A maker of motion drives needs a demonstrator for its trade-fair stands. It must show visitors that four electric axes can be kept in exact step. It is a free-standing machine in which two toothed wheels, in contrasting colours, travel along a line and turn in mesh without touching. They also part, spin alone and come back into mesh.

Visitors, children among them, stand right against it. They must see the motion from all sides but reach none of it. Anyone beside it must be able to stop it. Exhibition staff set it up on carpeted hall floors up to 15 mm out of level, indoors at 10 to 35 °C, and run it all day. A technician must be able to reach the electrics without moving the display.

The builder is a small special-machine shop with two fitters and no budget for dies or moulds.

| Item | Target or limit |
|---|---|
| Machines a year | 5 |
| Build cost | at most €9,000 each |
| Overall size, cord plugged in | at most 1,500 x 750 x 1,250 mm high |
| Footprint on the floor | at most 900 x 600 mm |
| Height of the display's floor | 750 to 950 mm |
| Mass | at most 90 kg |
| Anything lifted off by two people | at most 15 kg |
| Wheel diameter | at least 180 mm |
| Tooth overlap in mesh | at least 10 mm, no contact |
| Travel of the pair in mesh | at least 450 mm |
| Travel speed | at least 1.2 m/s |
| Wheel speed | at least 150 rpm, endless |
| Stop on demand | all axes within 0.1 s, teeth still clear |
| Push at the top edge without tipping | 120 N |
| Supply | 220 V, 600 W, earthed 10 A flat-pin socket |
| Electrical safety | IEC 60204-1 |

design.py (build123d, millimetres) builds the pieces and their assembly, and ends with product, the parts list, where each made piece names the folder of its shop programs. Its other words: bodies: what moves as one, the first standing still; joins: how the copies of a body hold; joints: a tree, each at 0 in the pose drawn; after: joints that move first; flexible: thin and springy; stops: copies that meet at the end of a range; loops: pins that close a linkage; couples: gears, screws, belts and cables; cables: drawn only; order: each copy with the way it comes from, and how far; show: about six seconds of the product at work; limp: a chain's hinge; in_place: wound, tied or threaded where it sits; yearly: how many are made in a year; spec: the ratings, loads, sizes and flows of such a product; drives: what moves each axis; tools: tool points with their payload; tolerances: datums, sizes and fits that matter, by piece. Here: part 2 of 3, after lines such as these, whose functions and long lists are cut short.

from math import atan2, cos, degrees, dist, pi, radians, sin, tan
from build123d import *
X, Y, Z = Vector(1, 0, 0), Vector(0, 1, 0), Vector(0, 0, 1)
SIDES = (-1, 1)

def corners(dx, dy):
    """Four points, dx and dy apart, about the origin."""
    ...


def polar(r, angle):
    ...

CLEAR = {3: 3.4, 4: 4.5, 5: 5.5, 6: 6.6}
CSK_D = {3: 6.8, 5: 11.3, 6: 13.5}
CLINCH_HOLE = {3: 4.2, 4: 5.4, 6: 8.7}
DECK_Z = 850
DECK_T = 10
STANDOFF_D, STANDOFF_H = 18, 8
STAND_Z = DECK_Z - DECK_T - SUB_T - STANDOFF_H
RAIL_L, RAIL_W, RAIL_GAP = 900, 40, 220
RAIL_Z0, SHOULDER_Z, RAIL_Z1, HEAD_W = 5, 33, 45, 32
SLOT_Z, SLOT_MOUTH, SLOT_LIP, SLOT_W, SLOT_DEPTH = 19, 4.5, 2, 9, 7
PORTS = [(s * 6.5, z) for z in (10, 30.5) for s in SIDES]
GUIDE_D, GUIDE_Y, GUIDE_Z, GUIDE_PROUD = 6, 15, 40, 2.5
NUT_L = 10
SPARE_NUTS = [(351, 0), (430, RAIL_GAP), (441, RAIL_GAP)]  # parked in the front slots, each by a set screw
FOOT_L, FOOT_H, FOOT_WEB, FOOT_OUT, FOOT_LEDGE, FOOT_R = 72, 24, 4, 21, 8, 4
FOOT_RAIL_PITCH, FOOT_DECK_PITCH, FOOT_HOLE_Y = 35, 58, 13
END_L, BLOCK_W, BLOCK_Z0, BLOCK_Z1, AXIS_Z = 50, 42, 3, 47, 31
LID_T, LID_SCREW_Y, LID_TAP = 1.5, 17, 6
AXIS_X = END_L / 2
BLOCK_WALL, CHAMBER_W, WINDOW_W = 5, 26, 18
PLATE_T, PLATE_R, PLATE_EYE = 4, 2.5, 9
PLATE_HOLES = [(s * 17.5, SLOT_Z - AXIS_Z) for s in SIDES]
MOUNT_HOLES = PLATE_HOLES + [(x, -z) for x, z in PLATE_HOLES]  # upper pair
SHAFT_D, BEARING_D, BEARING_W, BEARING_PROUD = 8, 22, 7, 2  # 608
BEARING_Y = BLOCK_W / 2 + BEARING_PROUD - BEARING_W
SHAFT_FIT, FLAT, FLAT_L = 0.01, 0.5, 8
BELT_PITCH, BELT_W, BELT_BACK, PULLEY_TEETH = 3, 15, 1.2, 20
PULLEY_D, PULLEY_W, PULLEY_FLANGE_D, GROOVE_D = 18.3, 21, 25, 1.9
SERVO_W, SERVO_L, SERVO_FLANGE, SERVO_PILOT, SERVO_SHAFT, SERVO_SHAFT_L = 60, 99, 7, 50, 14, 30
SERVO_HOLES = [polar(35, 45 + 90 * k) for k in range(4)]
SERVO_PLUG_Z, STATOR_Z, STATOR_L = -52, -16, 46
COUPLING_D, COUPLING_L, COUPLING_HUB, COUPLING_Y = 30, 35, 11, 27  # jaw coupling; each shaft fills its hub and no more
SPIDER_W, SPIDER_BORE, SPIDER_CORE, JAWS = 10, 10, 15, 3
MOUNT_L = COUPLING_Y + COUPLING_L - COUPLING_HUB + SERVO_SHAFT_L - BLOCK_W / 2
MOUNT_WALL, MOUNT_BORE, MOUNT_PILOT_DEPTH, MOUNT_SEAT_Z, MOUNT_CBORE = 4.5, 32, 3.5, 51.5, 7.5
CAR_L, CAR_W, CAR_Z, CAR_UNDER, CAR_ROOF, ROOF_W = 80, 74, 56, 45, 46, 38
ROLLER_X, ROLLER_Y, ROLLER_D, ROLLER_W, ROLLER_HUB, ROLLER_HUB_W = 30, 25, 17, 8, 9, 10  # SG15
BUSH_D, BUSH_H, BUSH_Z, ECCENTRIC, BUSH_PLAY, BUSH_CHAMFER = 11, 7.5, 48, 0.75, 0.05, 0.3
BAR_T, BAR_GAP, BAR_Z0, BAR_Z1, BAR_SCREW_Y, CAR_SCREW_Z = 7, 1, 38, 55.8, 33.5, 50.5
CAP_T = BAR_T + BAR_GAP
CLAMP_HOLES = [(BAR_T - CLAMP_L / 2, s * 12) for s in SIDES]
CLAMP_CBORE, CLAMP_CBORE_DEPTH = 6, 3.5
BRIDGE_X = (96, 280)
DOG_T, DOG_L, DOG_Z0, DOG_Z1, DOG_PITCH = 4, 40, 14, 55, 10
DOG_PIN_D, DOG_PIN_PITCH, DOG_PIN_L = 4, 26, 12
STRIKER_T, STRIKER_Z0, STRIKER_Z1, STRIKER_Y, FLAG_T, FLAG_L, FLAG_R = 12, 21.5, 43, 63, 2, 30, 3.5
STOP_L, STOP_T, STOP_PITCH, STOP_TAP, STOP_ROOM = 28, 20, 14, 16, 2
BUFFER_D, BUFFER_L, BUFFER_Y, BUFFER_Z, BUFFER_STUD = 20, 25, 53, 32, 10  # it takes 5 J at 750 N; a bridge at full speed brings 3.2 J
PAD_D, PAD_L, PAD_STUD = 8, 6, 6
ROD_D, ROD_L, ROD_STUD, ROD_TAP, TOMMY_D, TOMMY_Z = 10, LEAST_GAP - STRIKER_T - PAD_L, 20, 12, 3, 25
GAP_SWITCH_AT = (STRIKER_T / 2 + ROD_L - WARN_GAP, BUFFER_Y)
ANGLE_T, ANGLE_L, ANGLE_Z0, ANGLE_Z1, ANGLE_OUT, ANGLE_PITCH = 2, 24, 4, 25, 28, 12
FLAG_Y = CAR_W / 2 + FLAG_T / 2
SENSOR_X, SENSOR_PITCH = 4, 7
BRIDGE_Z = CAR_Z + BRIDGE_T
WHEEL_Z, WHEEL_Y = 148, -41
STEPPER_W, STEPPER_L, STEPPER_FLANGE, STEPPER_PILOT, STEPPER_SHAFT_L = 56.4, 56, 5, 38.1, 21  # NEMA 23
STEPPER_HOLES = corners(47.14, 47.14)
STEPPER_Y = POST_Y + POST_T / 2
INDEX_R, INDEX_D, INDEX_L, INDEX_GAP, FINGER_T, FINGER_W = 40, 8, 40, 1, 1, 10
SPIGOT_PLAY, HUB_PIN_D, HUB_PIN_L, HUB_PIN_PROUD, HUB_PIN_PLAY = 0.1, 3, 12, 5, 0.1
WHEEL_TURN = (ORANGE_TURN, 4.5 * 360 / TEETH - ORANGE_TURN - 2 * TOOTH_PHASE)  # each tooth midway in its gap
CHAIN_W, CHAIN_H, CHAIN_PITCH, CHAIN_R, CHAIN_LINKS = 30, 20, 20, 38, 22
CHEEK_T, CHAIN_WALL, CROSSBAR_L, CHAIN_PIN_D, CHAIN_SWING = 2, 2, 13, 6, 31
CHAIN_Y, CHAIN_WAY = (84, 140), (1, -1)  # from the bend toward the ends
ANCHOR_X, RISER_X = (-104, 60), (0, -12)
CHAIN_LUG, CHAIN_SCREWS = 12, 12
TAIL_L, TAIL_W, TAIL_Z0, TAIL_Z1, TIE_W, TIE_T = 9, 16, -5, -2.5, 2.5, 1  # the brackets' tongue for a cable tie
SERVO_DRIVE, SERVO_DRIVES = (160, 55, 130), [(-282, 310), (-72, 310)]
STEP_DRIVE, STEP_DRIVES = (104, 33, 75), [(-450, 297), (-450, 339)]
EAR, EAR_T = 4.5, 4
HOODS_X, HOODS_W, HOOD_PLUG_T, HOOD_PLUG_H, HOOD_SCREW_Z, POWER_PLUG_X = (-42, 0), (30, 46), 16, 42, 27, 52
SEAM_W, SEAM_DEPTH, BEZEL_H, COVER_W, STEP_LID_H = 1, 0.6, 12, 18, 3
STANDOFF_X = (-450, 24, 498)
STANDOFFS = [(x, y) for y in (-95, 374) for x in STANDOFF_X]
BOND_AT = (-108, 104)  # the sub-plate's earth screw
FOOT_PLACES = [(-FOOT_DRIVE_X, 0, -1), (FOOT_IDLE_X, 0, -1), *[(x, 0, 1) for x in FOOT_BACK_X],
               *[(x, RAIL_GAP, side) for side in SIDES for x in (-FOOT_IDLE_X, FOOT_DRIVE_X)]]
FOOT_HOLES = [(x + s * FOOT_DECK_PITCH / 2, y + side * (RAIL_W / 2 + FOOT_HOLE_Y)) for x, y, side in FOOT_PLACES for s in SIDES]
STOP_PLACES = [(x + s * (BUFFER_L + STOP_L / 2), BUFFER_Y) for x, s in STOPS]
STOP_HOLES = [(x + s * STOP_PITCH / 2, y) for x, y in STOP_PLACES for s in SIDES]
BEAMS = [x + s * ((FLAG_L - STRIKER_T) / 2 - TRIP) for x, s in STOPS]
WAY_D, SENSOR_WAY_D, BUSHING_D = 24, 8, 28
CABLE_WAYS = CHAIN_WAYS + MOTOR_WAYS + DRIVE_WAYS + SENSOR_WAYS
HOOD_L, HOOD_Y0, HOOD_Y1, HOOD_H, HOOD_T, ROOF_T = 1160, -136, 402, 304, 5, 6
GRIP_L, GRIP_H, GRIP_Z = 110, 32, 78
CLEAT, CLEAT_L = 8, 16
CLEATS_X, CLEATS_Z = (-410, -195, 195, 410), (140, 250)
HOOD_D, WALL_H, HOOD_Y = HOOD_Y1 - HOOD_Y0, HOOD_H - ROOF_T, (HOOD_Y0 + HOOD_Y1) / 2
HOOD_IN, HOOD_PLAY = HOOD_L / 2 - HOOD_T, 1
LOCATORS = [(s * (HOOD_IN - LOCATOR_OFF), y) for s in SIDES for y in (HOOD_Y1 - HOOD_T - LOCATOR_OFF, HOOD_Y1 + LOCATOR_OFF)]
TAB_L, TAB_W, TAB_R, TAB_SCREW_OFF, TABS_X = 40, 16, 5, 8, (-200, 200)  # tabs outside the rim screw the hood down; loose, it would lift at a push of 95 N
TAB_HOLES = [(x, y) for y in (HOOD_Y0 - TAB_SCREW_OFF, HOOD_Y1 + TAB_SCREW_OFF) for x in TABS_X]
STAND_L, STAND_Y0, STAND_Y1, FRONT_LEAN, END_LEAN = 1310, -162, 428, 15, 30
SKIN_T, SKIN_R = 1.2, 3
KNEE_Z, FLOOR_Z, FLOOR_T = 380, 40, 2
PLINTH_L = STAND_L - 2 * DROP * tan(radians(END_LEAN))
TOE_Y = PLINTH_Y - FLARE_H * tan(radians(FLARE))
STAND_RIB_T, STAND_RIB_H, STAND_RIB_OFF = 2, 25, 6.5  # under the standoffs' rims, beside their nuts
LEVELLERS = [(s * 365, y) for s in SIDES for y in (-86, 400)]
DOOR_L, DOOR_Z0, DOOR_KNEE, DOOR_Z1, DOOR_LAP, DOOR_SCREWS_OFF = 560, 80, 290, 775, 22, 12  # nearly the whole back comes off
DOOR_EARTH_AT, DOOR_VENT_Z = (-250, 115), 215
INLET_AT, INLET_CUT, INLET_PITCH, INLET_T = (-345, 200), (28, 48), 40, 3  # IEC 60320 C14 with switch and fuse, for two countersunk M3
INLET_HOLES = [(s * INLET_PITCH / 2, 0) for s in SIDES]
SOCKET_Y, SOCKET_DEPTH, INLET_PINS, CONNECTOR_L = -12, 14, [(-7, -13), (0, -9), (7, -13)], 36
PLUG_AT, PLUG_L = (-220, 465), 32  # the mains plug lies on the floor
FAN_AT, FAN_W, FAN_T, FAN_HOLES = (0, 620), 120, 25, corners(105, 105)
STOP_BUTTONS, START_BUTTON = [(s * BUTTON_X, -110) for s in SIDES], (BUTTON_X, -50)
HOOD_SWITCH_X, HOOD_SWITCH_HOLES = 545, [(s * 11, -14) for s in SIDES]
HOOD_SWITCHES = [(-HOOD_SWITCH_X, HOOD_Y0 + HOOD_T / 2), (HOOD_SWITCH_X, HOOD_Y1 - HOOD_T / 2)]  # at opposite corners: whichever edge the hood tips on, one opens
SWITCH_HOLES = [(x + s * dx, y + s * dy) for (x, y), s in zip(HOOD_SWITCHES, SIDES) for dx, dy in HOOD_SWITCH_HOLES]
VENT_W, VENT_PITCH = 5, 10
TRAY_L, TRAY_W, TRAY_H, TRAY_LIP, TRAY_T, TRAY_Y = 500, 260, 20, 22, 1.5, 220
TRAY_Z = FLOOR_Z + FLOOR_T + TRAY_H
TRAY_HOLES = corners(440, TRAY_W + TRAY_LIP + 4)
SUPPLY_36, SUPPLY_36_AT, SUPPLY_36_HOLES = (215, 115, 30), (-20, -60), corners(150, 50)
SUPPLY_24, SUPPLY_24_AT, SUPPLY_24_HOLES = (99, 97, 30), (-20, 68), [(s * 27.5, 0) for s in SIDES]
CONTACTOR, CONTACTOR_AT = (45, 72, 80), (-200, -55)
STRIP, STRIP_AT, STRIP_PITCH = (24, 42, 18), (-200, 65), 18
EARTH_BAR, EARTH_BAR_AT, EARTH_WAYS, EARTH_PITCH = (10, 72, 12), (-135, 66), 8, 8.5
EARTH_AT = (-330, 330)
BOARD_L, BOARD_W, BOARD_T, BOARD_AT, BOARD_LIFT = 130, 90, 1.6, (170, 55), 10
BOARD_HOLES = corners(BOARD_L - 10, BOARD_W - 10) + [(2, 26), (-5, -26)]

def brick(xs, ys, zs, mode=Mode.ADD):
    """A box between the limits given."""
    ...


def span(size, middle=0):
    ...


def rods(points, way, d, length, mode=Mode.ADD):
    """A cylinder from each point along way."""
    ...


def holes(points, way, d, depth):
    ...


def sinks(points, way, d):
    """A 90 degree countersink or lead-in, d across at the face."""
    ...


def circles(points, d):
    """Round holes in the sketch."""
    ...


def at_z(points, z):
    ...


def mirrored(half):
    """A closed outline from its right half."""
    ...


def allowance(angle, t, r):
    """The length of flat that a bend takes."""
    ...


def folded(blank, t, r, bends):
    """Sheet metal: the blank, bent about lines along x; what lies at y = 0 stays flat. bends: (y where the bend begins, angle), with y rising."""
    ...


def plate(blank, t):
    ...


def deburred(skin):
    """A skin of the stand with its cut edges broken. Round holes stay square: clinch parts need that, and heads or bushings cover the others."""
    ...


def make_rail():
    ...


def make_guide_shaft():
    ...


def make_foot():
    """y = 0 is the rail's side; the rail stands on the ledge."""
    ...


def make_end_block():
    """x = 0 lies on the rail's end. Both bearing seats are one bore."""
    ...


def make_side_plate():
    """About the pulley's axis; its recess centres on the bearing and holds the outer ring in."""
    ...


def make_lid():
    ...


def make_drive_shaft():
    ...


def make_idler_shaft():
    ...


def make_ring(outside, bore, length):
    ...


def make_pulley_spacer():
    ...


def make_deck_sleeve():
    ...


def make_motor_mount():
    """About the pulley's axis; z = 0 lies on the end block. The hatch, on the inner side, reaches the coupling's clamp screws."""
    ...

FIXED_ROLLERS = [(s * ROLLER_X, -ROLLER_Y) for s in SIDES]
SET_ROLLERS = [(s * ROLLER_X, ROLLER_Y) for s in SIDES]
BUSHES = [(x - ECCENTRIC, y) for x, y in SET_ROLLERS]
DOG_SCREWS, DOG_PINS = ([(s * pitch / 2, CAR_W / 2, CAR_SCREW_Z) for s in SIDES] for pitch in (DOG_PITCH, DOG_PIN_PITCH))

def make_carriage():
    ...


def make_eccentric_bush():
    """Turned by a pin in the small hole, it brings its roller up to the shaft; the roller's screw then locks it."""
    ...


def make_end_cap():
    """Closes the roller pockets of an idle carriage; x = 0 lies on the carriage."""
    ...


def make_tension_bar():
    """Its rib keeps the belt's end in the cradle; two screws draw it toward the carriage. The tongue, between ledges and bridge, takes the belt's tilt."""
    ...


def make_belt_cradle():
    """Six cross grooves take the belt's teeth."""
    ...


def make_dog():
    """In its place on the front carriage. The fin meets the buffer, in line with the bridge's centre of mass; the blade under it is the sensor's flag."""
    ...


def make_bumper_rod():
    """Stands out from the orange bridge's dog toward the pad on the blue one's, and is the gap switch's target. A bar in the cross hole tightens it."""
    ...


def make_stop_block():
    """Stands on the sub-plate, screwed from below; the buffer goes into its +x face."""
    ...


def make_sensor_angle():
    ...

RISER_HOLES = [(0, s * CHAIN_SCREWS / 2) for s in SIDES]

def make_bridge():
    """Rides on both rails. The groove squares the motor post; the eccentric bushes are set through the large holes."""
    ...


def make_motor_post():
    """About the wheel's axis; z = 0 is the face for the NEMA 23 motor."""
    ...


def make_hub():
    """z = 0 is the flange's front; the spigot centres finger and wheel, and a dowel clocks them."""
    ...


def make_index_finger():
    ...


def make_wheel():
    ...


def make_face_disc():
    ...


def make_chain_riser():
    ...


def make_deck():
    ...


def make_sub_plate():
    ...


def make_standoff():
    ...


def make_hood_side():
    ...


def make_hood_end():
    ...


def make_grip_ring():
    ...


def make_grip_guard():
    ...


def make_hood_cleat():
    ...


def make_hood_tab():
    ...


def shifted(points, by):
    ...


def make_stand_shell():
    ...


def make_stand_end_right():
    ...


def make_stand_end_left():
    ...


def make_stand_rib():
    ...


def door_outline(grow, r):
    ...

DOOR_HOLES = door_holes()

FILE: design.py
def stand_back_blank():
    """x and the height over the floor."""
    opening = door_outline(0, 10)
    with BuildSketch() as blank:
        Polygon(*mirrored([(PLINTH_L / 2, FLOOR_Z), (PLINTH_L / 2, KNEE_Z), (STAND_L / 2, STAND_Z)]), align=None)
        add(opening, mode=Mode.SUBTRACT)
        with Locations(INLET_AT):
            RectangleRounded(*INLET_CUT, 1, mode=Mode.SUBTRACT)
        circles(DOOR_HOLES, CLINCH_HOLE[4])
        circles(shifted(INLET_HOLES, INLET_AT), CLINCH_HOLE[3])
    return blank.sketch


def make_stand_back():
    return deburred(plate(stand_back_blank(), SKIN_T))


def stand_floor_blank():
    with BuildSketch() as blank:
        with Locations((0, TOE_Y + SKIN_T)):
            Rectangle(PLINTH_L - 2 * SKIN_T, STAND_Y1 - TOE_Y - SKIN_T, align=(Align.CENTER, Align.MIN))
        circles(LEVELLERS, 11)
        circles(shifted(TRAY_HOLES, (0, TRAY_Y)), CLINCH_HOLE[4])
        circles([EARTH_AT], 5)
    return blank.sketch


def make_stand_floor():
    return plate(stand_floor_blank(), FLOOR_T)


def door_blank():
    """x and the height over the floor. Air comes in at the foot, and leaves by the fan."""
    outline = door_outline(DOOR_LAP, 6)
    with BuildSketch() as blank:
        add(outline)
        circles(DOOR_HOLES + [DOOR_EARTH_AT], 5)
        with Locations((0, DOOR_VENT_Z)), GridLocations(2 * VENT_PITCH, 0, 22, 1):
            SlotOverall(100, VENT_W, rotation=90, mode=Mode.SUBTRACT)
        circles(shifted(FAN_HOLES, FAN_AT), 6)
        for k in range(-5, 6):  # the fan's guard
            with Locations((FAN_AT[0], FAN_AT[1] + k * VENT_PITCH)):
                SlotOverall(round(2 * (57 ** 2 - (k * VENT_PITCH) ** 2) ** 0.5), VENT_W, mode=Mode.SUBTRACT)
    return blank.sketch


def make_door():
    return deburred(plate(door_blank(), SKIN_T))


TRAY_BEND = allowance(90, TRAY_T, TRAY_T)
TRAY_TOP, TRAY_SIDE = TRAY_W / 2 - 2 * TRAY_T, TRAY_H - 4 * TRAY_T
TRAY_LIP_Y = TRAY_TOP + 2 * TRAY_BEND + TRAY_SIDE  # where the lip's flat begins
TRAY_BENDS = [(-TRAY_LIP_Y, 90), (-TRAY_TOP - TRAY_BEND, -90), (TRAY_TOP, -90), (TRAY_LIP_Y - TRAY_BEND, 90)]
TRAY_NUTS = [(x, y + s * (size[1] / 2 + EAR)) for size, (x, y) in ((CONTACTOR, CONTACTOR_AT), (STRIP, STRIP_AT), (EARTH_BAR, EARTH_BAR_AT)) for s in SIDES]


def tray_blank():
    """A top hat: the supplies are screwed on from under it."""
    unrolled = TRAY_LIP_Y - TRAY_W / 2 - TRAY_T
    with BuildSketch() as blank:
        RectangleRounded(TRAY_L, TRAY_W + 2 * (TRAY_LIP + unrolled), 3)
        circles([(x, y + unrolled * (1 if y > 0 else -1)) for x, y in TRAY_HOLES], CLEAR[5])
        circles(shifted(SUPPLY_36_HOLES, SUPPLY_36_AT), CLEAR[4])
        circles(shifted(SUPPLY_24_HOLES, SUPPLY_24_AT), CLEAR[3])
        circles(TRAY_NUTS, CLINCH_HOLE[4])
        circles(shifted(BOARD_HOLES, BOARD_AT), 4.2)
    return blank.sketch


def make_gear_tray():
    return folded(tray_blank(), TRAY_T, TRAY_T, TRAY_BENDS)


def make_controller():
    with BuildPart() as board:
        with BuildSketch():
            Rectangle(BOARD_L, BOARD_W)
            circles(BOARD_HOLES, 3.2)
        extrude(amount=BOARD_T)
    return board.part


# ======================================================================== bought parts
def hex_socket(z, across, depth):
    with Locations((0, 0, z)):
        add(Solid.extrude(Face(Wire.make_polygon([polar(across / 2 / cos(pi / 6), 60 * k) for k in range(6)])), -Z * depth), mode=Mode.SUBTRACT)


def make_cap_screw(d, length):
    """ISO 4762"""
    with BuildPart() as screw:
        rods([(0, 0, 0)], Z, {3: 5.5, 4: 7, 5: 8.5, 6: 10}[d], d)
        rods([(0, 0, 0)], -Z, d, length)
        hex_socket(d, {3: 2.5, 4: 3, 5: 4, 6: 5}[d], d / 2)
    return screw.part


def make_button_screw(d, length):
    """ISO 7380"""
    r, h = 0.95 * d, 0.55 * d
    with BuildPart() as screw:
        with BuildSketch(Plane.XZ):
            with BuildLine():
                Polyline((0.4 * r, h), (0, h), (0, -length), (d / 2, -length), (d / 2, 0), (r, 0), (r, 0.15 * h))
                RadiusArc((0.4 * r, h), (r, 0.15 * h), 1.2 * r)
            make_face()
        revolve(axis=Axis.Z)
        hex_socket(h, {3: 2, 4: 2.5, 5: 3}[d], h / 2)
    return screw.part


def make_sunk_screw(d, length):
    """ISO 10642"""
    with BuildPart() as screw:
        Cone(d / 2, 1.12 * d, 0.62 * d, align=(Align.CENTER, Align.CENTER, Align.MAX))
        rods([(0, 0, 0)], -Z, d, length)
        hex_socket(0, {3: 2, 5: 3, 6: 4}[d], 0.4 * d)
    return screw.part


def make_tapping_screw(d, length):
    with BuildPart() as screw:
        with BuildSketch(Plane.XZ):
            Polygon((0, -length), (0.1 * d, -length), (d / 2, 0.8 * d - length), (d / 2, 0), (0.95 * d, 0), (0.95 * d, 0.48 * d), (0.64 * d, 0.83 * d), (0, 0.83 * d), align=None)
        revolve(axis=Axis.Z)
        with BuildSketch(Plane.XY.offset(0.83 * d)):  # cross recess
            for angle in (0, 90):
                Rectangle(d, 1, rotation=angle)
        extrude(amount=-0.4 * d, mode=Mode.SUBTRACT)
    return screw.part


def make_pin(d, length, way):
    with BuildPart() as pin:
        rods([(0, 0, 0)], way, d, length)
    return pin.part


def make_nut(d, across, height):
    with BuildPart() as nut:
        with BuildSketch():
            RegularPolygon(across / 2, 6, major_radius=False)
            circles([(0, 0)], d)
        extrude(amount=height)
    return nut.part


def make_lock_nut():
    """ISO 7040 M5"""
    with BuildPart() as nut:
        add(make_nut(5, 8, 4.7))
        add(make_ring(7.5, 5, 6.2))
    return nut.part


def make_clinch_nut(d):
    with BuildPart() as nut:
        rods([(0, 0, 0)], Z, *{3: (6.3, 1.5), 4: (7.9, 2), 6: (11, 4)}[d])
        rods([(0, 0, 0)], -Z, CLINCH_HOLE[d], 0.9)
        holes([(0, 0, -1)], Z, d, 6)
    return nut.part


def make_slot_nut():
    """z = 0 is the rail's side."""
    with BuildPart() as nut:
        brick(span(NUT_L), span(SLOT_W - 0.6), (-SLOT_LIP - 4, -SLOT_LIP))
        chamfer(nut.edges().filter_by(Axis.X), 0.5)
        holes([(0, 0, 0)], -Z, 4, SLOT_DEPTH)
    return nut.part


def make_pulley():
    with BuildPart() as pulley:
        with BuildSketch():
            Circle(PULLEY_D / 2)
            with PolarLocations(PULLEY_D / 2 - 0.25, PULLEY_TEETH):
                Circle(GROOVE_D / 2, mode=Mode.SUBTRACT)
        extrude(amount=PULLEY_W / 2, both=True)
        for s in SIDES:
            rods([(0, 0, s * PULLEY_W / 2)], -s * Z, PULLEY_FLANGE_D, 2)
        holes([(0, 0, -PULLEY_W)], Z, SHAFT_D, 2 * PULLEY_W)
        for way in (X, Y):
            holes([(0, 0, 0)], way, 4, PULLEY_D)
    return pulley.part


def make_belt():
    with BuildPart() as belt:
        with BuildSketch(Plane.XZ):
            SlotCenterToCenter(RAIL_L + 2 * AXIS_X, PULLEY_D + 2 * BELT_BACK)
            SlotCenterToCenter(RAIL_L + 2 * AXIS_X, PULLEY_D, mode=Mode.SUBTRACT)
        extrude(amount=BELT_W / 2, both=True)
    return belt.part


def make_roller():
    with BuildPart() as roller:
        with BuildSketch(Plane.XZ):
            with Locations((ROLLER_HUB / 2 + 0.02, 0)):
                Rectangle((ROLLER_D - ROLLER_HUB) / 2 - 0.02, ROLLER_W, align=(Align.MIN, Align.CENTER))
            circles([(ROLLER_Y - GUIDE_Y + 0.1, 0)], GUIDE_D + 0.2)
        revolve(axis=Axis.Z)
    return roller.part


def claws(count, start):
    """The jaws of a coupling's hub, or the legs of its spider."""
    half = 360 / (8 * JAWS)
    with BuildSketch() as sectors:
        with PolarLocations(0, count, start):
            Polygon(polar(1, 0), polar(COUPLING_D, -half), polar(COUPLING_D, half), align=None)
        Circle(COUPLING_D / 2, mode=Mode.INTERSECT)
        circles([(0, 0)], SPIDER_CORE)
    return sectors.sketch


def make_coupling_hub(bore):
    """z = 0 is its outer face."""
    jaws = claws(JAWS, 90)
    with BuildPart() as hub:
        add(make_ring(COUPLING_D, bore, COUPLING_HUB))
        extrude(Plane.XY.offset(COUPLING_HUB) * jaws, (COUPLING_L + SPIDER_W) / 2 - COUPLING_HUB)
        brick((0, COUPLING_D), span(1), (0, COUPLING_HUB), Mode.SUBTRACT)  # clamp slit and screw
        holes([(10.5, 5, COUPLING_HUB / 2)], Y, 6, COUPLING_D)
    return hub.part


def make_spider():
    legs = claws(2 * JAWS, 0)
    with BuildPart() as spider:
        with BuildSketch():
            add(legs)
            Circle(SPIDER_CORE / 2)
            circles([(0, 0)], SPIDER_BORE)
        extrude(amount=SPIDER_W / 2, both=True)
    return spider.part


def seam(length, width, z):
    """A groove all round a box."""
    with BuildSketch(Plane.XY.offset(z)) as groove:
        Rectangle(length + 1, width + 1)
        Rectangle(length - 2 * SEAM_DEPTH, width - 2 * SEAM_DEPTH, mode=Mode.SUBTRACT)
    return plate(groove.sketch, SEAM_W)


def make_servo():
    """Face on z = 0, with ribbed housing between two end caps, stator room and encoder room."""
    w, seams = SERVO_W / 2, [seam(SERVO_W, SERVO_W, z) for z in (STATOR_Z, STATOR_Z - STATOR_L - 6)]
    with BuildPart() as servo:
        with BuildSketch():
            RectangleRounded(SERVO_W, SERVO_W, 4)
            circles(SERVO_HOLES, CLEAR[5])
        extrude(amount=-SERVO_FLANGE)
        with BuildSketch(Plane.XY.offset(-SERVO_FLANGE)):
            Rectangle(SERVO_W, SERVO_W)
            with Locations(*corners(SERVO_W, SERVO_W)):
                RectangleRounded(21, 21, 4.5, mode=Mode.SUBTRACT)
            with Locations(*[(s * w, y) for s in SIDES for y in (-13, 13)]):
                Rectangle(2, 3, mode=Mode.SUBTRACT)
        extrude(amount=SERVO_FLANGE + 6 - SERVO_L)
        add(seams, mode=Mode.SUBTRACT)
        rods([(0, 0, 6 - SERVO_L)], -Z, 50, 6)
        rods([(0, 0, 0)], Z, SERVO_PILOT - 0.02, 3)
        holes([(0, 0, 3)], -Z, SERVO_SHAFT + 0.04, SERVO_L - 18)
        holes([(0, 0, STATOR_Z)], -Z, 31, STATOR_L)
        holes([(0, 0, 8 - SERVO_L)], Z, 44, 20)
    return servo.part


def make_servo_rotor():
    with BuildPart() as rotor:
        rods([(0, 0, SERVO_SHAFT_L)], -Z, SERVO_SHAFT, SERVO_SHAFT_L + SERVO_L - 16)
        rods([(0, 0, STATOR_Z - 0.1)], -Z, 30, STATOR_L - 0.2)  # magnets
        rods([(0, 0, 20 - SERVO_L)], -Z, 38, 1)  # encoder disc
    return rotor.part


def make_servo_plug():
    with BuildPart() as plug:
        brick((SERVO_W / 2, SERVO_W / 2 + 9), (0, 16), span(12, SERVO_PLUG_Z))
        chamfer(plug.edges().filter_by(Axis.X), 1)
    return plug.part


def make_stepper():
    """Face on z = 0: two end caps, and a stator of eight poles with the room for its coils."""
    with BuildPart() as stepper:
        with BuildSketch():
            RectangleRounded(STEPPER_W, STEPPER_W, 4)
            circles(STEPPER_HOLES, 5)
        extrude(amount=-STEPPER_FLANGE)
        with BuildSketch(Plane.XY.offset(-STEPPER_FLANGE)):
            Rectangle(STEPPER_W, STEPPER_W)
            with Locations(*corners(STEPPER_W, STEPPER_W)):
                RectangleRounded(18, 18, 4, mode=Mode.SUBTRACT)
        extrude(amount=STEPPER_FLANGE - STEPPER_L)
        rods([(0, 0, 0)], Z, STEPPER_PILOT - 0.04, 1.6)
        holes([(0, 0, 2)], -Z, SHAFT_D + 0.04, STEPPER_L)
        holes([(0, 0, -12)], -Z, 35.4, 32)
        holes([(*polar(21, 22.5 + 45 * k), -12) for k in range(8)], -Z, 8, 32)
    return stepper.part


def make_stepper_rotor():
    with BuildPart() as rotor:
        rods([(0, 0, STEPPER_SHAFT_L)], -Z, SHAFT_D - SHAFT_FIT, STEPPER_SHAFT_L + STEPPER_L - 4)
        rods([(0, 0, -12.1), (0, 0, -29.4)], -Z, 35, 14.5)  # the two toothed cups
        rods([(0, 0, -20)], -Z, 30, 15)  # magnet
        brick((SHAFT_D / 2 - FLAT, SHAFT_D), span(SHAFT_D), (STEPPER_SHAFT_L - 15, STEPPER_SHAFT_L), Mode.SUBTRACT)
    return rotor.part


def make_buffer(d, length, size, stud):
    with BuildPart() as buffer:
        rods([(0, 0, 0)], Z, d, length)
        fillet(buffer.edges().sort_by(Axis.Z)[-1], d / 8)
        rods([(0, 0, 0)], -Z, size, stud)
    return buffer.part


def make_slot_sensor():
    """The beam crosses x = 0."""
    with BuildPart() as sensor:
        brick(span(6), span(13.4), (0, 13))
        brick(span(6), span(5), (6.5, 13), Mode.SUBTRACT)
        brick((0, 2 * SENSOR_X + 3.5), span(13.4), (0, 3))
        holes([(2 * SENSOR_X, s * SENSOR_PITCH / 2, 0) for s in SIDES], Z, CLEAR[3], 3)
    return sensor.part


def cheeks(inner, pivot, reach, relief=None):
    """A chain's side plates, from a round end at x = pivot to x = reach: the inner pair has the pins, the outer the eyes."""
    face = CHAIN_W / 2 - CHEEK_T * inner
    for s in SIDES:
        with BuildSketch(Plane.XZ.offset(s * face), mode=Mode.PRIVATE) as cheek:
            with Locations((pivot, 0)):
                Circle(CHAIN_H / 2)
            with Locations(((pivot + reach) / 2, 0)):
                Rectangle(abs(reach - pivot), CHAIN_H)
            if relief is not None:
                circles([(relief, 0)], CHAIN_H + 0.4)
            if not inner:
                circles([(pivot, 0)], CHAIN_PIN_D + 0.2)
        yield Solid.extrude(cheek.sketch.face(), s * Y * CHEEK_T)
        if inner:
            yield Solid.make_cylinder(CHAIN_PIN_D / 2, CHEEK_T, Plane((pivot, s * face, 0), z_dir=s * Y))


def make_chain_link():
    """Its eyes are at the origin, its pins a pitch toward -x."""
    plates = [*cheeks(False, 0, 5 - CHAIN_PITCH, -CHAIN_PITCH), *cheeks(True, -CHAIN_PITCH, -5, 0)]
    with BuildPart() as link:
        add(plates)
        for s in SIDES:
            brick(span(CROSSBAR_L, -CHAIN_PITCH / 2), span(CHAIN_W - 4 * CHEEK_T), (s * (CHAIN_H / 2 - CHAIN_WALL), s * CHAIN_H / 2))
    return link.part


def make_chain_end(pins):
    """The pivot is at the origin; the foot, and the tongue that the cables are tied to, toward +x."""
    plates, heel = list(cheeks(pins, 0, 2 * CHAIN_LUG)), CHAIN_LUG - 4.5
    with BuildPart() as end:
        add(plates)
        brick((heel, 2 * CHAIN_LUG), span(CHAIN_W - 2 * CHEEK_T * (1 + pins)), (-CHAIN_H / 2, CHAIN_WALL - CHAIN_H / 2))
        brick((2 * CHAIN_LUG - CHAIN_WALL, 2 * CHAIN_LUG), span(TAIL_W), (-CHAIN_H / 2, TAIL_Z1))
        brick((2 * CHAIN_LUG, 2 * CHAIN_LUG + TAIL_L), span(TAIL_W), (TAIL_Z0, TAIL_Z1))
        holes([(CHAIN_LUG + x, y, 0) for x, y in RISER_HOLES], -Z, CLEAR[4], CHAIN_H)
    return end.part


def make_cable_tie():
    """As drawn tight round a bracket's tongue and the cables on it."""
    with BuildPart() as tie:
        with BuildSketch(Plane.YZ.offset(2 * CHAIN_LUG + TAIL_L / 2)):
            inside = Polygon(*mirrored([(TAIL_W / 2, TAIL_Z0), (TAIL_W / 2, 0), (TAIL_W / 2 + TAIL_Z1, -TAIL_Z1)]), align=None)
            offset(amount=TIE_T)
            add(inside, mode=Mode.SUBTRACT)
        extrude(amount=TIE_W / 2, both=True)
    return tie.part


def housing(size, along=X):
    """A box on z = 0 with an ear and a screw hole at each end."""
    (length, width, height), reach = size, (size[0] if along == X else size[1]) / 2 + EAR
    brick(span(length), span(width), (0, height))
    brick(*((span(2 * reach + 9), span(width)) if along == X else (span(width if width < length else length), span(2 * reach + 9))), (0, EAR_T))
    holes([along * s * reach for s in SIDES], Z, CLEAR[4], EAR_T)


def make_servo_drive():
    """Lies on its mounting face, sockets up, heat sink to the back."""
    length, width, height = SERVO_DRIVE
    bezel = seam(length, width, height - BEZEL_H)
    with BuildPart() as drive:
        housing(SERVO_DRIVE)
        chamfer(drive.edges().group_by(Axis.Z)[-1], 2)
        add(bezel, mode=Mode.SUBTRACT)
        for s in SIDES:  # the side cover's joint, and the bezel's catches
            end = (s * length / 2, s * (length / 2 - SEAM_DEPTH))
            brick(end, span(SEAM_W, COVER_W - width / 2), (EAR_T, height - BEZEL_H), Mode.SUBTRACT)
            brick(end, span(8, COVER_W / 2 - width / 2), (height - BEZEL_H - 6, height - BEZEL_H), Mode.SUBTRACT)
        for k in range(9):
            brick(span(length), (width / 2 - 14, width / 2), span(6, 14 + 10 * k), Mode.SUBTRACT)
    return drive.part


def make_signal_plug(width):
    """A hood of two shells, with a jack screw at each side."""
    w = width / 2
    with BuildPart() as plug:
        with BuildSketch(Plane.XZ):
            Polygon(*mirrored([(w, 0), (w, 22), (w - 8, HOOD_PLUG_H)]), align=None)
        extrude(amount=HOOD_PLUG_T / 2, both=True)
        chamfer(plug.edges().filter_by(Plane.XZ).filter_by_position(Axis.Z, 1, HOOD_PLUG_H), 1.5)
        rods([(s * (w - 3), 0, 20) for s in SIDES], Z, 5, 14)
    return plug.part


def make_cover_screw():
    """The head of a small screw in a bought unit's cover."""
    with BuildPart() as head:
        rods([(0, 0, 0)], Z, 4.5, 1.4)
        fillet(head.edges().sort_by(Axis.Z)[-1], 1)
        with BuildSketch(Plane.XY.offset(1.4)):
            for angle in (0, 90):
                Rectangle(2.2, 0.5, rotation=angle)
        extrude(amount=-0.8, mode=Mode.SUBTRACT)
    return head.part


def make_terminal_plug(poles, pitch, height):
    with BuildPart() as plug:
        brick(span(poles * pitch), span(12), (0, height))
        spots = [(k - (poles - 1) / 2) * pitch for k in range(poles)]
        holes([(x, 0, height) for x in spots], -Z, 3, 3)
        holes([(x, -6, height / 2) for x in spots], Y, 3, 1)
    return plug.part


def make_stepper_drive():
    length, width, height = STEP_DRIVE
    lid = seam(length, width, height - STEP_LID_H)
    with BuildPart() as drive:
        housing(STEP_DRIVE)
        chamfer(drive.edges().group_by(Axis.Z)[-1], 1)
        add(lid, mode=Mode.SUBTRACT)
        for k in range(8):
            brick(span(length), (width / 2 - 9, width / 2), span(4.5, 10 + 8 * k), Mode.SUBTRACT)
    return drive.part


def make_supply(size, spots, thread):
    """Enclosed supply with its terminal step at -x."""
    length, width, height = size
    with BuildPart() as supply:
        brick(span(length), span(width), (0, height))
        brick((-length / 2, 14 - length / 2), span(width - 4), (height / 2, height), Mode.SUBTRACT)
        holes(at_z(spots, 0), Z, thread, thread + 1)
    return supply.part


def make_contactor():
    length, width, height = CONTACTOR
    with BuildPart() as contactor:
        housing(CONTACTOR, Y)
        for s in SIDES:
            brick(span(length), (s * 20, s * width / 2), (height - 20, height), Mode.SUBTRACT)
    return contactor.part


def make_terminal_strip():
    with BuildPart() as strip:
        housing(STRIP, Y)
        holes(at_z(corners(12, STRIP_PITCH), STRIP[2]), -Z, 6, 3)
        for s in SIDES:
            brick(span(20), span(8, s * STRIP_PITCH / 2), (0, STRIP[2] - 3), Mode.SUBTRACT)
    return strip.part


def make_terminal_bar():
    with BuildPart() as bar:
        brick(span(20), span(8), (STRIP[2] - 9, STRIP[2] - 3))
    return bar.part


def earth_way(k):
    return 0, (k - (EARTH_WAYS - 1) / 2) * EARTH_PITCH, EARTH_BAR[2]


def make_earth_bar():
    with BuildPart() as bar:
        housing(EARTH_BAR, Y)
        holes([earth_way(k) for k in range(EARTH_WAYS)], -Z, 5, 2)
    return bar.part


def make_inlet():
    """z = 0 is the panel's outside."""
    with BuildPart() as inlet:
        with BuildSketch():
            RectangleRounded(INLET_PITCH + 10, INLET_CUT[1] + 8, 5)
            circles(INLET_HOLES, CLEAR[3])
        extrude(amount=INLET_T)
        sinks(at_z(INLET_HOLES, INLET_T), -Z, CSK_D[3])
        brick(span(INLET_CUT[0] - 1), span(INLET_CUT[1] - 1), (-28, 0))
        brick(span(24), span(16, SOCKET_Y), (-SOCKET_DEPTH, INLET_T), Mode.SUBTRACT)
        brick(span(20), span(12, 15), (INLET_T, INLET_T + 3))
        rods(at_z(INLET_PINS, -SOCKET_DEPTH), Z, 3, SOCKET_DEPTH)
    return inlet.part


def make_cord_connector():
    """IEC 60320 C13, as it sits in the inlet."""
    with BuildPart() as connector:
        brick(span(23.4), span(15.4, SOCKET_Y), (-SOCKET_DEPTH, CONNECTOR_L))
        fillet(connector.edges().filter_by(Axis.Z), 3)
        holes(at_z(INLET_PINS, -SOCKET_DEPTH), Z, 3, SOCKET_DEPTH + 1)
    return connector.part


def make_mains_plug():
    """GB 2099, three flat pins toward +x."""
    with BuildPart() as plug:
        brick((0, PLUG_L), span(34), (0, 32))
        fillet(plug.edges().filter_by(Axis.X), 8)
        for y, z in ((-7, 11), (7, 11), (0, 22)):
            brick((PLUG_L, PLUG_L + 18), span(1.5, y), span(6.3, z))
    return plug.part


def make_fan():
    with BuildPart() as fan:
        with BuildSketch():
            RectangleRounded(FAN_W, FAN_W, 6)
            circles([(0, 0)], FAN_W - 4)
            circles(FAN_HOLES, 4.3)
            Circle(22)
            with PolarLocations(40, 7):
                Rectangle(42, 2, rotation=20)
        extrude(amount=FAN_T)
    return fan.part


def make_button(cap_d, cap_h):
    """For a 22 mm panel hole; z = 0 is the panel's outside."""
    with BuildPart() as button:
        rods([(0, 0, 14)], Z, cap_d, cap_h)
        fillet(button.edges().sort_by(Axis.Z)[-1], cap_h / 2)
        rods([(0, 0, 0)], Z, 29, 14)
        rods([(0, 0, 0)], -Z, 22, 14)
        rods([(0, 0, 0)], -Z, 19, 40)
    return button.part


def make_hood_switch():
    """z = 0 is the underside of the stand's top; the hood's rim holds the plunger down."""
    with BuildPart() as switch:
        brick(span(32), (-20, 6), (-22, 0))
        rods([(0, 0, 0)], Z, 5, SKIN_T)
        holes(at_z(HOOD_SWITCH_HOLES, 0), -Z, 3, 9)
    return switch.part


def make_bushing():
    with BuildPart() as bushing:
        with BuildSketch(Plane.XZ):
            r = BUSHING_D / 2 - 0.05
            Polygon((WAY_D / 2, 2), (WAY_D / 2, -8), (r - 0.5, -8), (r + 0.5, -SKIN_T - 0.1), (r, -SKIN_T - 0.1), (r, 0), (r + 2, 0), (r + 2, 2), align=None)
        revolve(axis=Axis.Z)
    return bushing.part


def make_leveller():
    with BuildPart() as foot:
        Cone(25, 12, 14, align=(Align.CENTER, Align.CENTER, Align.MIN))
        rods([(0, 0, 0)], Z, 10, FLOOR_Z + 20)
    return foot.part


def make_earth_lug():
    with BuildPart() as lug:
        rods([(0, 0, 0)], Z, 10, 1)
        brick((0, 18), span(5), (0, 1))
        brick((9, 18), span(5), (0, 5))
        holes([(0, 0, 0)], Z, 5.3, 1)
    return lug.part


# ======================================================================== where the copies stand
def seat(point, way, x_dir=None):
    """A place whose z points along way."""
    return Plane(point, x_dir=x_dir, z_dir=way).location


def seats(frames, points, way, x_dir=None):
    return [frame * seat(p, way, x_dir) for frame in frames for p in points]


def on(frames, place):
    return [frame * place for frame in frames]


def turned(point, angle):
    return Location(point, (0, 0, angle))


DECK = Location((0, 0, DECK_Z))
MODULES = [DECK, DECK * turned((0, RAIL_GAP, 0), 180)]  # the second is the first, turned round
ENDS = [m * turned((s * RAIL_L / 2, 0, 0), 90 - 90 * s) for m in MODULES for s in SIDES]
AXLES = seats(MODULES, [(s * (RAIL_L / 2 + AXIS_X), 0, AXIS_Z) for s in SIDES], Y, -X)  # z toward the motor, y up
DRIVE_AXLES, IDLER_AXLES = AXLES[::2], on(AXLES[1::2], Rotation(0, 0, 90))
SPINDLES = [axle for pair in zip(DRIVE_AXLES, IDLER_AXLES) for axle in pair]
PULLEY_SCREWS = [s * seat(way * (r + 4), way) for s in SPINDLES for way, r in ((Y, SHAFT_D / 2 - FLAT), (X, SHAFT_D / 2))]
FLIP = Rotation(0, 180, 0)
SIDE_PLATES = on([a * r for k, a in enumerate(AXLES) for r in (FLIP, Location())[:1 + k % 2]], Location((0, 0, BLOCK_W / 2)))
BEARINGS = seats(AXLES, [(0, 0, -BEARING_Y - BEARING_W), (0, 0, BEARING_Y)], Z)
MOUNTS = on(DRIVE_AXLES, Location((0, 0, BLOCK_W / 2)))
SERVOS = on(MOUNTS, Location((0, 0, MOUNT_L)) * FLIP)
FEET = [DECK * turned((x, y + side * RAIL_W / 2, 0), 90 + 90 * side) for x, y, side in FOOT_PLACES]
FOOT_SLOTS = seats(FEET, [(s * FOOT_RAIL_PITCH / 2, 0, SLOT_Z) for s in SIDES], -Y, X)
SPARE_SLOTS = seats([DECK], [(x, y - RAIL_W / 2, SLOT_Z) for x, y in SPARE_NUTS], -Y, X)
STOP_BLOCKS = [DECK * turned((x, y, 0), 90 + 90 * s) for (x, y), s in zip(STOP_PLACES, SIDES)]
BUFFERS = seats(STOP_BLOCKS, [(STOP_L / 2, 0, BUFFER_Z)], X)
ANGLES = [DECK * Location((x + SENSOR_X, RAIL_W / 2, 0)) for x in BEAMS]
ANGLE_SLOTS = seats(ANGLES, [(s * ANGLE_PITCH / 2, 0, SLOT_Z) for s in SIDES], Y, X)
SENSORS = [DECK * Location((x, FLAG_Y, ANGLE_Z0 + ANGLE_T)) for x in BEAMS]
BRIDGES = [DECK * Location((x, 0, 0)) for x in BRIDGE_X]
CARRIAGES = [b * Location((0, y, 0)) for b in BRIDGES for y in (0, RAIL_GAP)]
DRIVEN, IDLE, DOGS = CARRIAGES[::3], CARRIAGES[1:3], CARRIAGES[::2]
ROD, PAD = (dog * seat((s * STRIKER_T / 2, BUFFER_Y, BUFFER_Z), s * X, Y) for dog, s in zip(DOGS, (1, -1)))
GAP_SWITCH = BRIDGES[1] * seat((*GAP_SWITCH_AT, BUFFER_Z + ROD_D / 2 + INDEX_GAP), -Z)
ROLLERS = seats(CARRIAGES, at_z(FIXED_ROLLERS + SET_ROLLERS, GUIDE_Z), Z)
BARS = [c * turned((s * (CAR_L / 2 + BAR_GAP), 0, 0), 90 - 90 * s) for c in DRIVEN for s in SIDES]
CAPS = [c * turned((s * CAR_L / 2, 0, 0), 90 - 90 * s) for c in IDLE for s in SIDES]
POSTS = on(BRIDGES, seat((0, STEPPER_Y, WHEEL_Z), -Y, X))  # z toward the visitor, y up
ROTORS = [p * Rotation(0, 0, angle) for p, angle in zip(POSTS, WHEEL_TURN)]
WHEELS = on(ROTORS, Location((0, 0, STEPPER_Y - WHEEL_Y)))
HUBS = on(WHEELS, Location((0, 0, -FINGER_T)))
INDEX_TIP = STEPPER_Y - WHEEL_Y - FINGER_T - INDEX_GAP
RISERS = [b * Location((x, y, BRIDGE_Z)) for b, x, y in zip(BRIDGES, RISER_X, CHAIN_Y)]

ANCHORS = [DECK * turned((x - w * CHAIN_LUG, y, CHAIN_H / 2), 90 - 90 * w) for x, y, w in zip(ANCHOR_X, CHAIN_Y, CHAIN_WAY)]
SERVO_BOXES = seats([DECK], at_z(SERVO_DRIVES, 0), Z)
STEP_BOXES = seats([DECK], at_z(STEP_DRIVES, 0), Z)
SIGNAL_PLUGS = [seats(SERVO_BOXES, [(x, -6, SERVO_DRIVE[2])], Z) for x in HOODS_X]
HOOD_SCREWS = [p for plugs, w in zip(SIGNAL_PLUGS, HOODS_W) for p in seats(plugs, [(s * (w / 2 - 8), -HOOD_PLUG_T / 2, HOOD_SCREW_Z) for s in SIDES], -Y)]
COVER_SCREWS = seats(STEP_BOXES, [(s * (STEP_DRIVE[0] / 2 - 4), -STEP_DRIVE[1] / 2, STEP_DRIVE[2] - 7) for s in SIDES], -Y) + seats(STEP_BOXES, [(STEP_DRIVE[0] / 2, 3, STEP_DRIVE[2] - 25)], X)
TOP = Location((0, 0, STAND_Z))
BUTTONS = seats([TOP], at_z([*STOP_BUTTONS, START_BUTTON], 0), Z)
SWITCHES = [TOP * turned((x, y, -SKIN_T), 90 - 90 * s) for (x, y), s in zip(HOOD_SWITCHES, SIDES)]
CLEAT_PLACES = seats([TOP], [(x, y, WALL_H - CLEAT) for y in (HOOD_Y0 + HOOD_T, HOOD_Y1 - HOOD_T - CLEAT) for x in CLEATS_X], Z)
CLEAT_PLACES += seats([TOP], [(x, y, z) for x in (-HOOD_IN, HOOD_IN - CLEAT) for y in (HOOD_Y0 + HOOD_T, HOOD_Y1 - HOOD_T - CLEAT) for z in CLEATS_Z], X, -Z)
TABS = [TOP * turned((x, y, 0), angle) for y, angle in ((HOOD_Y0, 180), (HOOD_Y1, 0)) for x in TABS_X]
GRIPS = [TOP * seat((s * HOOD_IN, HOOD_Y, GRIP_Z), -s * X, -s * Y) for s in SIDES]  # z into the hood, y up
BACK = seat((0, STAND_Y1 + SKIN_T, 0), -Y, X)  # z into the stand, y up
INLET = BACK * Location(INLET_AT) * FLIP
FLOOR = Location((0, 0, FLOOR_Z))
DOOR = BACK * Location((0, 0, -SKIN_T))
EARTH_LUGS = [FLOOR * Location((*EARTH_AT, FLOOR_T)), DOOR * turned((*DOOR_EARTH_AT, SKIN_T), 90), TOP * seat((*BOND_AT, STANDOFF_H), -Z, X)]
TRAY = Location((0, TRAY_Y, TRAY_Z))  # on the tray's top
BOARD = TRAY * Location((*BOARD_AT, BOARD_LIFT - TRAY_T))


def up(places, z):
    return on(places, Location((0, 0, z)))


def chain_pins(k, move=0):
    """Chain k from its anchor: along the deck, round the bend and back to its bridge, as (x, z)."""
    end = (BRIDGE_X[k] + RISER_X[k] + move - ANCHOR_X[k]) * CHAIN_WAY[k]

    def track(s, lower):
        turn = min(max(s - lower, 0) / CHAIN_R, pi)
        return -min(s, lower) - CHAIN_R * sin(turn) + max(s - lower - pi * CHAIN_R, 0), CHAIN_R * (1 - cos(turn))

    lower = (CHAIN_LINKS * CHAIN_PITCH - pi * CHAIN_R - end) / 2
    for _ in range(6):
        pins, s = [(0, 0)], 0
        for _ in range(CHAIN_LINKS):
            for _ in range(5):
                s += CHAIN_PITCH - dist(track(s, lower), pins[-1])
            pins.append(track(s, lower))
        lower += (pins[-1][0] - end) / 2
    return pins


def chain_headings(k, move=0):
    pins = chain_pins(k, move)
    return [degrees(atan2(abs(z1 - z0), x0 - x1)) for (x0, z0), (x1, z1) in zip(pins, pins[1:])]


def chain_bends(k, move=0):
    """The angle at each pivot."""
    headings = chain_headings(k, move)
    return [b - a for a, b in zip([0] + headings, headings)]


LINKS = [[anchor * Location((x, 0, z), (0, heading, 0)) for (x, z), heading in zip(chain_pins(k), chain_headings(k))] for k, anchor in enumerate(ANCHORS)]
TOWS = [anchor * Location((x, 0, z)) for k, anchor in enumerate(ANCHORS) for x, z in chain_pins(k)[-1:]]


if __name__ == "__main__":
    rail, guide, foot, block, side_plate, lid = make_rail(), make_guide_shaft(), make_foot(), make_end_block(), make_side_plate(), make_lid()
    drive_shaft, idler_shaft, spacer, mount = make_drive_shaft(), make_idler_shaft(), make_pulley_spacer(), make_motor_mount()
    carriage, bush, cap, bar, cradle, dog = make_carriage(), make_eccentric_bush(), make_end_cap(), make_tension_bar(), make_belt_cradle(), make_dog()
    stop, angle, bridge, post, hub, riser = make_stop_block(), make_sensor_angle(), make_bridge(), make_motor_post(), make_hub(), make_chain_riser()
    finger, wheel, face, standoff, sleeve = make_index_finger(), make_wheel(), make_face_disc(), make_standoff(), make_deck_sleeve()
    hood_side, hood_end, cleat, tab, grip_ring, grip_guard = make_hood_side(), make_hood_end(), make_hood_cleat(), make_hood_tab(), make_grip_ring(), make_grip_guard()
    pulley, belt, roller, roller_hub = make_pulley(), make_belt(), make_roller(), make_ring(ROLLER_HUB, 5, ROLLER_HUB_W)
    shaft_hub, motor_hub, spider = make_coupling_hub(SHAFT_D), make_coupling_hub(SERVO_SHAFT), make_spider()
    outer_ring, inner_ring = make_ring(BEARING_D, 13, BEARING_W), make_ring(12.5, SHAFT_D, BEARING_W)
    servo, servo_rotor, servo_plug, stepper, stepper_rotor = make_servo(), make_servo_rotor(), make_servo_plug(), make_stepper(), make_stepper_rotor()
    buffer, pad = make_buffer(BUFFER_D, BUFFER_L, 6, BUFFER_STUD), make_buffer(PAD_D, PAD_L, 4, PAD_STUD)
    sensor, index_switch, index_nut = make_slot_sensor(), make_pin(INDEX_D, INDEX_L, -Z), make_nut(INDEX_D, 13, 4)
    stop_button, button_nut, hood_switch = make_button(40, 12), make_nut(22, 27, 5), make_hood_switch()
    dog_pin, hub_pin = make_pin(DOG_PIN_D, DOG_PIN_L, Z), make_pin(HUB_PIN_D, HUB_PIN_L, Z)
    servo_drive, step_drive, cover_screw = make_servo_drive(), make_stepper_drive(), make_cover_screw()
    encoder_plug, signal_plug = (make_signal_plug(width) for width in HOODS_W)
    power_plug, step_plug = make_terminal_plug(7, 7.5, 20), make_terminal_plug(6, 5, 10)
    slot_nut, weld_nut, pillar = make_slot_nut(), make_nut(10, 17, 8), make_ring(4.2, 3, BOARD_LIFT)
    clinch_3, clinch_4, clinch_6 = (make_clinch_nut(d) for d in (3, 4, 6))
    bushing, leveller, set_4, set_6 = make_bushing(), make_leveller(), make_pin(4, 4, -Z), make_pin(4, 6, -Z)
    cap_3x6, cap_4x12, cap_4x16, cap_4x60, cap_5x16, cap_6x20 = (make_cap_screw(*size) for size in ((3, 6), (4, 12), (4, 16), (4, 60), (5, 16), (6, 20)))
    button_3x5, button_3x6, button_3x8, button_3x16, button_5x6, button_5x20 = (make_button_screw(*size) for size in ((3, 5), (3, 6), (3, 8), (3, 16), (5, 6), (5, 20)))
    button_4x6, button_4x8, button_4x10, button_4x16, button_4x20 = (make_button_screw(4, length) for length in (6, 8, 10, 16, 20))
    rib, fan_screw, thin_nut, stud, lug, lock_nut = make_stand_rib(), make_tapping_screw(5.5, 13), make_nut(10, 16, 5), make_pin(5, 12, Z), make_earth_lug(), make_lock_nut()
    chain_link, chain_anchor, chain_tow, tie = make_chain_link(), make_chain_end(True), make_chain_end(False), make_cable_tie()
    sunk_3x8, sunk_5x16, sunk_6x20, terminal_bar = make_sunk_screw(3, 8), make_sunk_screw(5, 16), make_sunk_screw(6, 20), make_terminal_bar()

    assembly = Compound(children=[
        Location((0, STAND_Y1, STAND_Z), (180, 0, 0)) * make_stand_shell(),  # Stand shell-1
        seat((PLINTH_L / 2, STAND_Y1, FLOOR_Z), -X, -Y) * make_stand_end_right(),  # Stand end right-1
        seat((-PLINTH_L / 2, STAND_Y1, FLOOR_Z), X, Y) * make_stand_end_left(),  # Stand end left-1
        *[p * rib for p in seats([TOP], [(x - STAND_RIB_OFF, STAND_Y1, -SKIN_T) for x in STANDOFF_X], -X, -Y)],  # Stand rib
        BACK * make_stand_back(),  # Stand back-1
        FLOOR * make_stand_floor(),  # Stand floor-1
        DOOR * make_door(),  # Door-1
        *[p * clinch_6 for p in seats([TOP], at_z(STANDOFFS, -SKIN_T), -Z)],  # Top nut
        *[p * clinch_4 for p in seats([TOP], at_z(LOCATORS, -SKIN_T), -Z)],  # Locator nut
        *[p * clinch_4 for p in seats([TOP], at_z(TAB_HOLES, -SKIN_T), -Z)],  # Hood nut
        *[p * pad for p in seats([TOP], at_z(LOCATORS, 0), Z)],  # Hood locator
        *[p * clinch_4 for p in seats([BACK], at_z(DOOR_HOLES, SKIN_T), Z)],  # Back nut
        *[p * clinch_3 for p in seats([INLET], at_z(INLET_HOLES, -SKIN_T), -Z)],  # Inlet nut
        *[p * clinch_4 for p in seats([FLOOR], at_z(shifted(TRAY_HOLES, (0, TRAY_Y)), 0), -Z)],  # Floor nut
        *[p * weld_nut for p in seats([FLOOR], at_z(LEVELLERS, FLOOR_T), Z)],  # Weld nut
        *[Location(p) * leveller for p in LEVELLERS],  # Levelling foot
        *[p * thin_nut for p in seats([FLOOR], at_z(LEVELLERS, 0), -Z)],  # Levelling lock nut
        *[p * bushing for p in seats([TOP], at_z(CABLE_WAYS, 0), Z)],  # Cable bushing
        *[p * button_4x6 for p in seats([DOOR], at_z(DOOR_HOLES, 0), -Z)],  # Door screw
        INLET * make_inlet(),  # Mains inlet-1
        INLET * make_cord_connector(),  # Cord connector-1
        Location(PLUG_AT) * make_mains_plug(),  # Mains plug-1
        *[p * sunk_3x8 for p in seats([INLET], at_z(INLET_HOLES, INLET_T), Z)],  # Inlet screw
        DOOR * Location((*FAN_AT, SKIN_T)) * make_fan(),  # Fan-1
        *[p * fan_screw for p in seats([DOOR], at_z(shifted(FAN_HOLES, FAN_AT), 0), -Z)],  # Fan screw
        *[p * stop_button for p in BUTTONS[:2]],  # Stop button
        BUTTONS[2] * make_button(22, 3),  # Start button-1
        *[p * button_nut for p in seats(BUTTONS, [(0, 0, -SKIN_T)], -Z)],  # Button nut
        *[p * hood_switch for p in SWITCHES],  # Hood switch
        *[p * button_3x8 for p in seats([TOP], at_z(SWITCH_HOLES, 0), Z)],  # Switch screw
        *[p * stud for p in (FLOOR * Location(EARTH_AT), DOOR * Location(DOOR_EARTH_AT))],  # Earth stud
        *[p * lug for p in EARTH_LUGS],  # Earth lug
        *[p * lock_nut for p in up(EARTH_LUGS[:2], 1)],  # Earth nut
        up(EARTH_LUGS, 1)[2] * button_5x6,  # Earth screw-1

        TRAY * Location((0, 0, -TRAY_T)) * make_gear_tray(),  # Gear tray-1
        *[p * button_4x6 for p in seats([TRAY], at_z(TRAY_HOLES, TRAY_T - TRAY_H), Z)],  # Tray screw, thread lock
        *[p * clinch_4 for p in seats([TRAY], at_z(TRAY_NUTS, -TRAY_T), -Z)],  # Tray nut
        TRAY * Location(SUPPLY_36_AT) * make_supply(SUPPLY_36, SUPPLY_36_HOLES, 4),  # Stepper supply-1
        TRAY * Location(SUPPLY_24_AT) * make_supply(SUPPLY_24, SUPPLY_24_HOLES, 3),  # Logic supply-1
        *[p * button_4x6 for p in seats([TRAY], at_z(shifted(SUPPLY_36_HOLES, SUPPLY_36_AT), -TRAY_T), -Z)],  # Stepper supply screw, thread lock
        *[p * button_3x5 for p in seats([TRAY], at_z(shifted(SUPPLY_24_HOLES, SUPPLY_24_AT), -TRAY_T), -Z)],  # Logic supply screw, thread lock
        TRAY * Location(CONTACTOR_AT) * make_contactor(),  # Contactor-1
        TRAY * Location(STRIP_AT) * make_terminal_strip(),  # Terminal strip-1
        *[p * terminal_bar for p in seats([TRAY * Location(STRIP_AT)], [(0, s * STRIP_PITCH / 2, 0) for s in SIDES], Z)],  # Terminal bar
        TRAY * Location(EARTH_BAR_AT) * make_earth_bar(),  # Earth bar-1
        *[p * button_4x8 for p in seats([TRAY], at_z(TRAY_NUTS, EAR_T), Z)],  # Gear screw
        *[p * pillar for p in seats([BOARD], at_z(BOARD_HOLES, -BOARD_LIFT), Z)],  # Board pillar
        BOARD * make_controller(),  # Controller-1
        *[p * button_3x6 for p in seats([BOARD], at_z(BOARD_HOLES, BOARD_T), Z)],  # Board screw

        *[p * standoff for p in seats([TOP], at_z(STANDOFFS, 0), Z)],  # Standoff
        TOP * Location((0, 0, STANDOFF_H)) * make_sub_plate(),  # Sub-plate-1
        *[p * sunk_6x20 for p in seats([DECK], at_z(STANDOFFS, -DECK_T), Z)],  # Standoff screw
        DECK * Location((0, 0, -DECK_T)) * make_deck(),  # Deck-1
        *[p * sleeve for p in seats([DECK], at_z(FOOT_HOLES, -DECK_T), Z)],  # Deck sleeve

        *[p * rail for p in MODULES],  # Rail
        *[p * guide for p in seats(MODULES, [(0, s * GUIDE_Y, GUIDE_Z) for s in SIDES], Z)],  # Guide shaft
        *[p * foot for p in FEET],  # Foot
        *[p * slot_nut for p in FOOT_SLOTS],  # Foot nut
        *[p * button_4x10 for p in up(FOOT_SLOTS, FOOT_WEB)],  # Foot screw
        *[p * slot_nut for p in SPARE_SLOTS],  # Spare nut
        *[p * set_6 for p in up(SPARE_SLOTS, 6 - SLOT_DEPTH)],  # Spare nut set screw
        *[p * button_5x20 for p in seats([DECK], at_z(FOOT_HOLES, RAIL_Z0), Z)],  # Deck screw
        *[p * block for p in ENDS],  # End block
        *[p * cap_4x16 for p in seats(ENDS, [(BLOCK_WALL, y, z) for y, z in PORTS], X)],  # Block screw
        *[p * side_plate for p in SIDE_PLATES],  # Side plate
        *[p * button_4x10 for p in seats(SIDE_PLATES, at_z(PLATE_HOLES, PLATE_T), Z)],  # Plate screw
        *[p * lid for p in seats(ENDS, [(END_L, 0, BLOCK_Z0)], -X, -Y)],  # Lid
        *[p * button_3x6 for p in seats(ENDS, [(END_L, s * LID_SCREW_Y, AXIS_Z) for s in SIDES], X)],  # Lid screw
        *[p * outer_ring for p in BEARINGS],  # Pulley bearing outer ring
        *[p * inner_ring for p in BEARINGS],  # Pulley bearing inner ring
        *[p * drive_shaft for p in DRIVE_AXLES],  # Drive shaft
        *[p * idler_shaft for p in IDLER_AXLES],  # Idler shaft
        *[p * pulley for p in SPINDLES],  # Pulley
        *[p * spacer for p in seats(AXLES, [(0, 0, -BEARING_Y), (0, 0, PULLEY_W / 2)], Z)],  # Pulley spacer
        *[p * set_4 for p in PULLEY_SCREWS],  # Pulley set screw
        *[p * belt for p in up(MODULES, AXIS_Z)],  # Belt
        *[p * mount for p in MOUNTS],  # Motor mount
        *[p * cap_4x60 for p in seats(MOUNTS, at_z(MOUNT_HOLES, MOUNT_SEAT_Z), Z)],  # Mount screw
        *[p * shaft_hub for p in up(DRIVE_AXLES, COUPLING_Y)],  # Coupling shaft hub
        *[p * spider for p in up(DRIVE_AXLES, COUPLING_Y + COUPLING_L / 2)],  # Coupling spider
        *[p * motor_hub for p in seats(DRIVE_AXLES, [(0, 0, COUPLING_Y + COUPLING_L)], -Z, X)],  # Coupling motor hub
        *[p * servo for p in SERVOS],  # Slide motor
        *[p * servo_rotor for p in SERVOS],  # Slide motor rotor
        *[p * servo_plug for p in SERVOS],  # Slide motor plug
        *[p * cap_5x16 for p in seats(SERVOS, at_z(SERVO_HOLES, -SERVO_FLANGE), -Z)],  # Slide motor screw
        *[p * stop for p in STOP_BLOCKS],  # Stop block
        *[p * cap_6x20 for p in seats([TOP], at_z(STOP_HOLES, STANDOFF_H), -Z)],  # Stop screw
        *[p * buffer for p in BUFFERS],  # Buffer
        *[p * angle for p in seats(ANGLES, [(0, 0, ANGLE_Z1)], Y, X)],  # Sensor angle
        *[p * slot_nut for p in ANGLE_SLOTS],  # Angle nut
        *[p * button_4x8 for p in up(ANGLE_SLOTS, ANGLE_T)],  # Angle screw
        *[p * sensor for p in SENSORS],  # Limit sensor
        *[p * button_3x6 for p in seats(SENSORS, [(2 * SENSOR_X, s * SENSOR_PITCH / 2, 3) for s in SIDES], Z)],  # Sensor screw

        *[p * carriage for p in CARRIAGES],  # Carriage
        *[p * bush for p in seats(CARRIAGES, at_z(BUSHES, BUSH_Z), Z)],  # Eccentric bush
        *[p * roller for p in ROLLERS],  # Roller
        *[p * roller_hub for p in up(ROLLERS, -ROLLER_HUB_W / 2)],  # Roller inner ring
        *[p * button_5x20 for p in on(up(ROLLERS, -ROLLER_HUB_W / 2), FLIP)],  # Roller screw
        *[p * bar for p in BARS],  # Tension bar
        *[p * cradle for p in BARS],  # Belt cradle
        *[p * cap_3x6 for p in seats(BARS, at_z(CLAMP_HOLES, BAR_Z1 - CLAMP_CBORE_DEPTH), Z)],  # Cradle screw
        *[p * button_3x16 for p in seats(BARS, [(BAR_T, s * BAR_SCREW_Y, CAR_SCREW_Z) for s in SIDES], X)],  # Tension screw
        *[p * cap for p in CAPS],  # End cap
        *[p * button_3x16 for p in seats(CAPS, [(CAP_T, s * BAR_SCREW_Y, CAR_SCREW_Z) for s in SIDES], X)],  # End cap screw
        *[p * dog for p in DOGS],  # Dog
        *[p * dog_pin for p in up(seats(DOGS, DOG_PINS, Y), DOG_T - DOG_PIN_L)],  # Dog pin
        *[p * button_4x10 for p in up(seats(DOGS, DOG_SCREWS, Y), DOG_T)],  # Dog screw
        ROD * make_bumper_rod(),  # Bumper rod-1
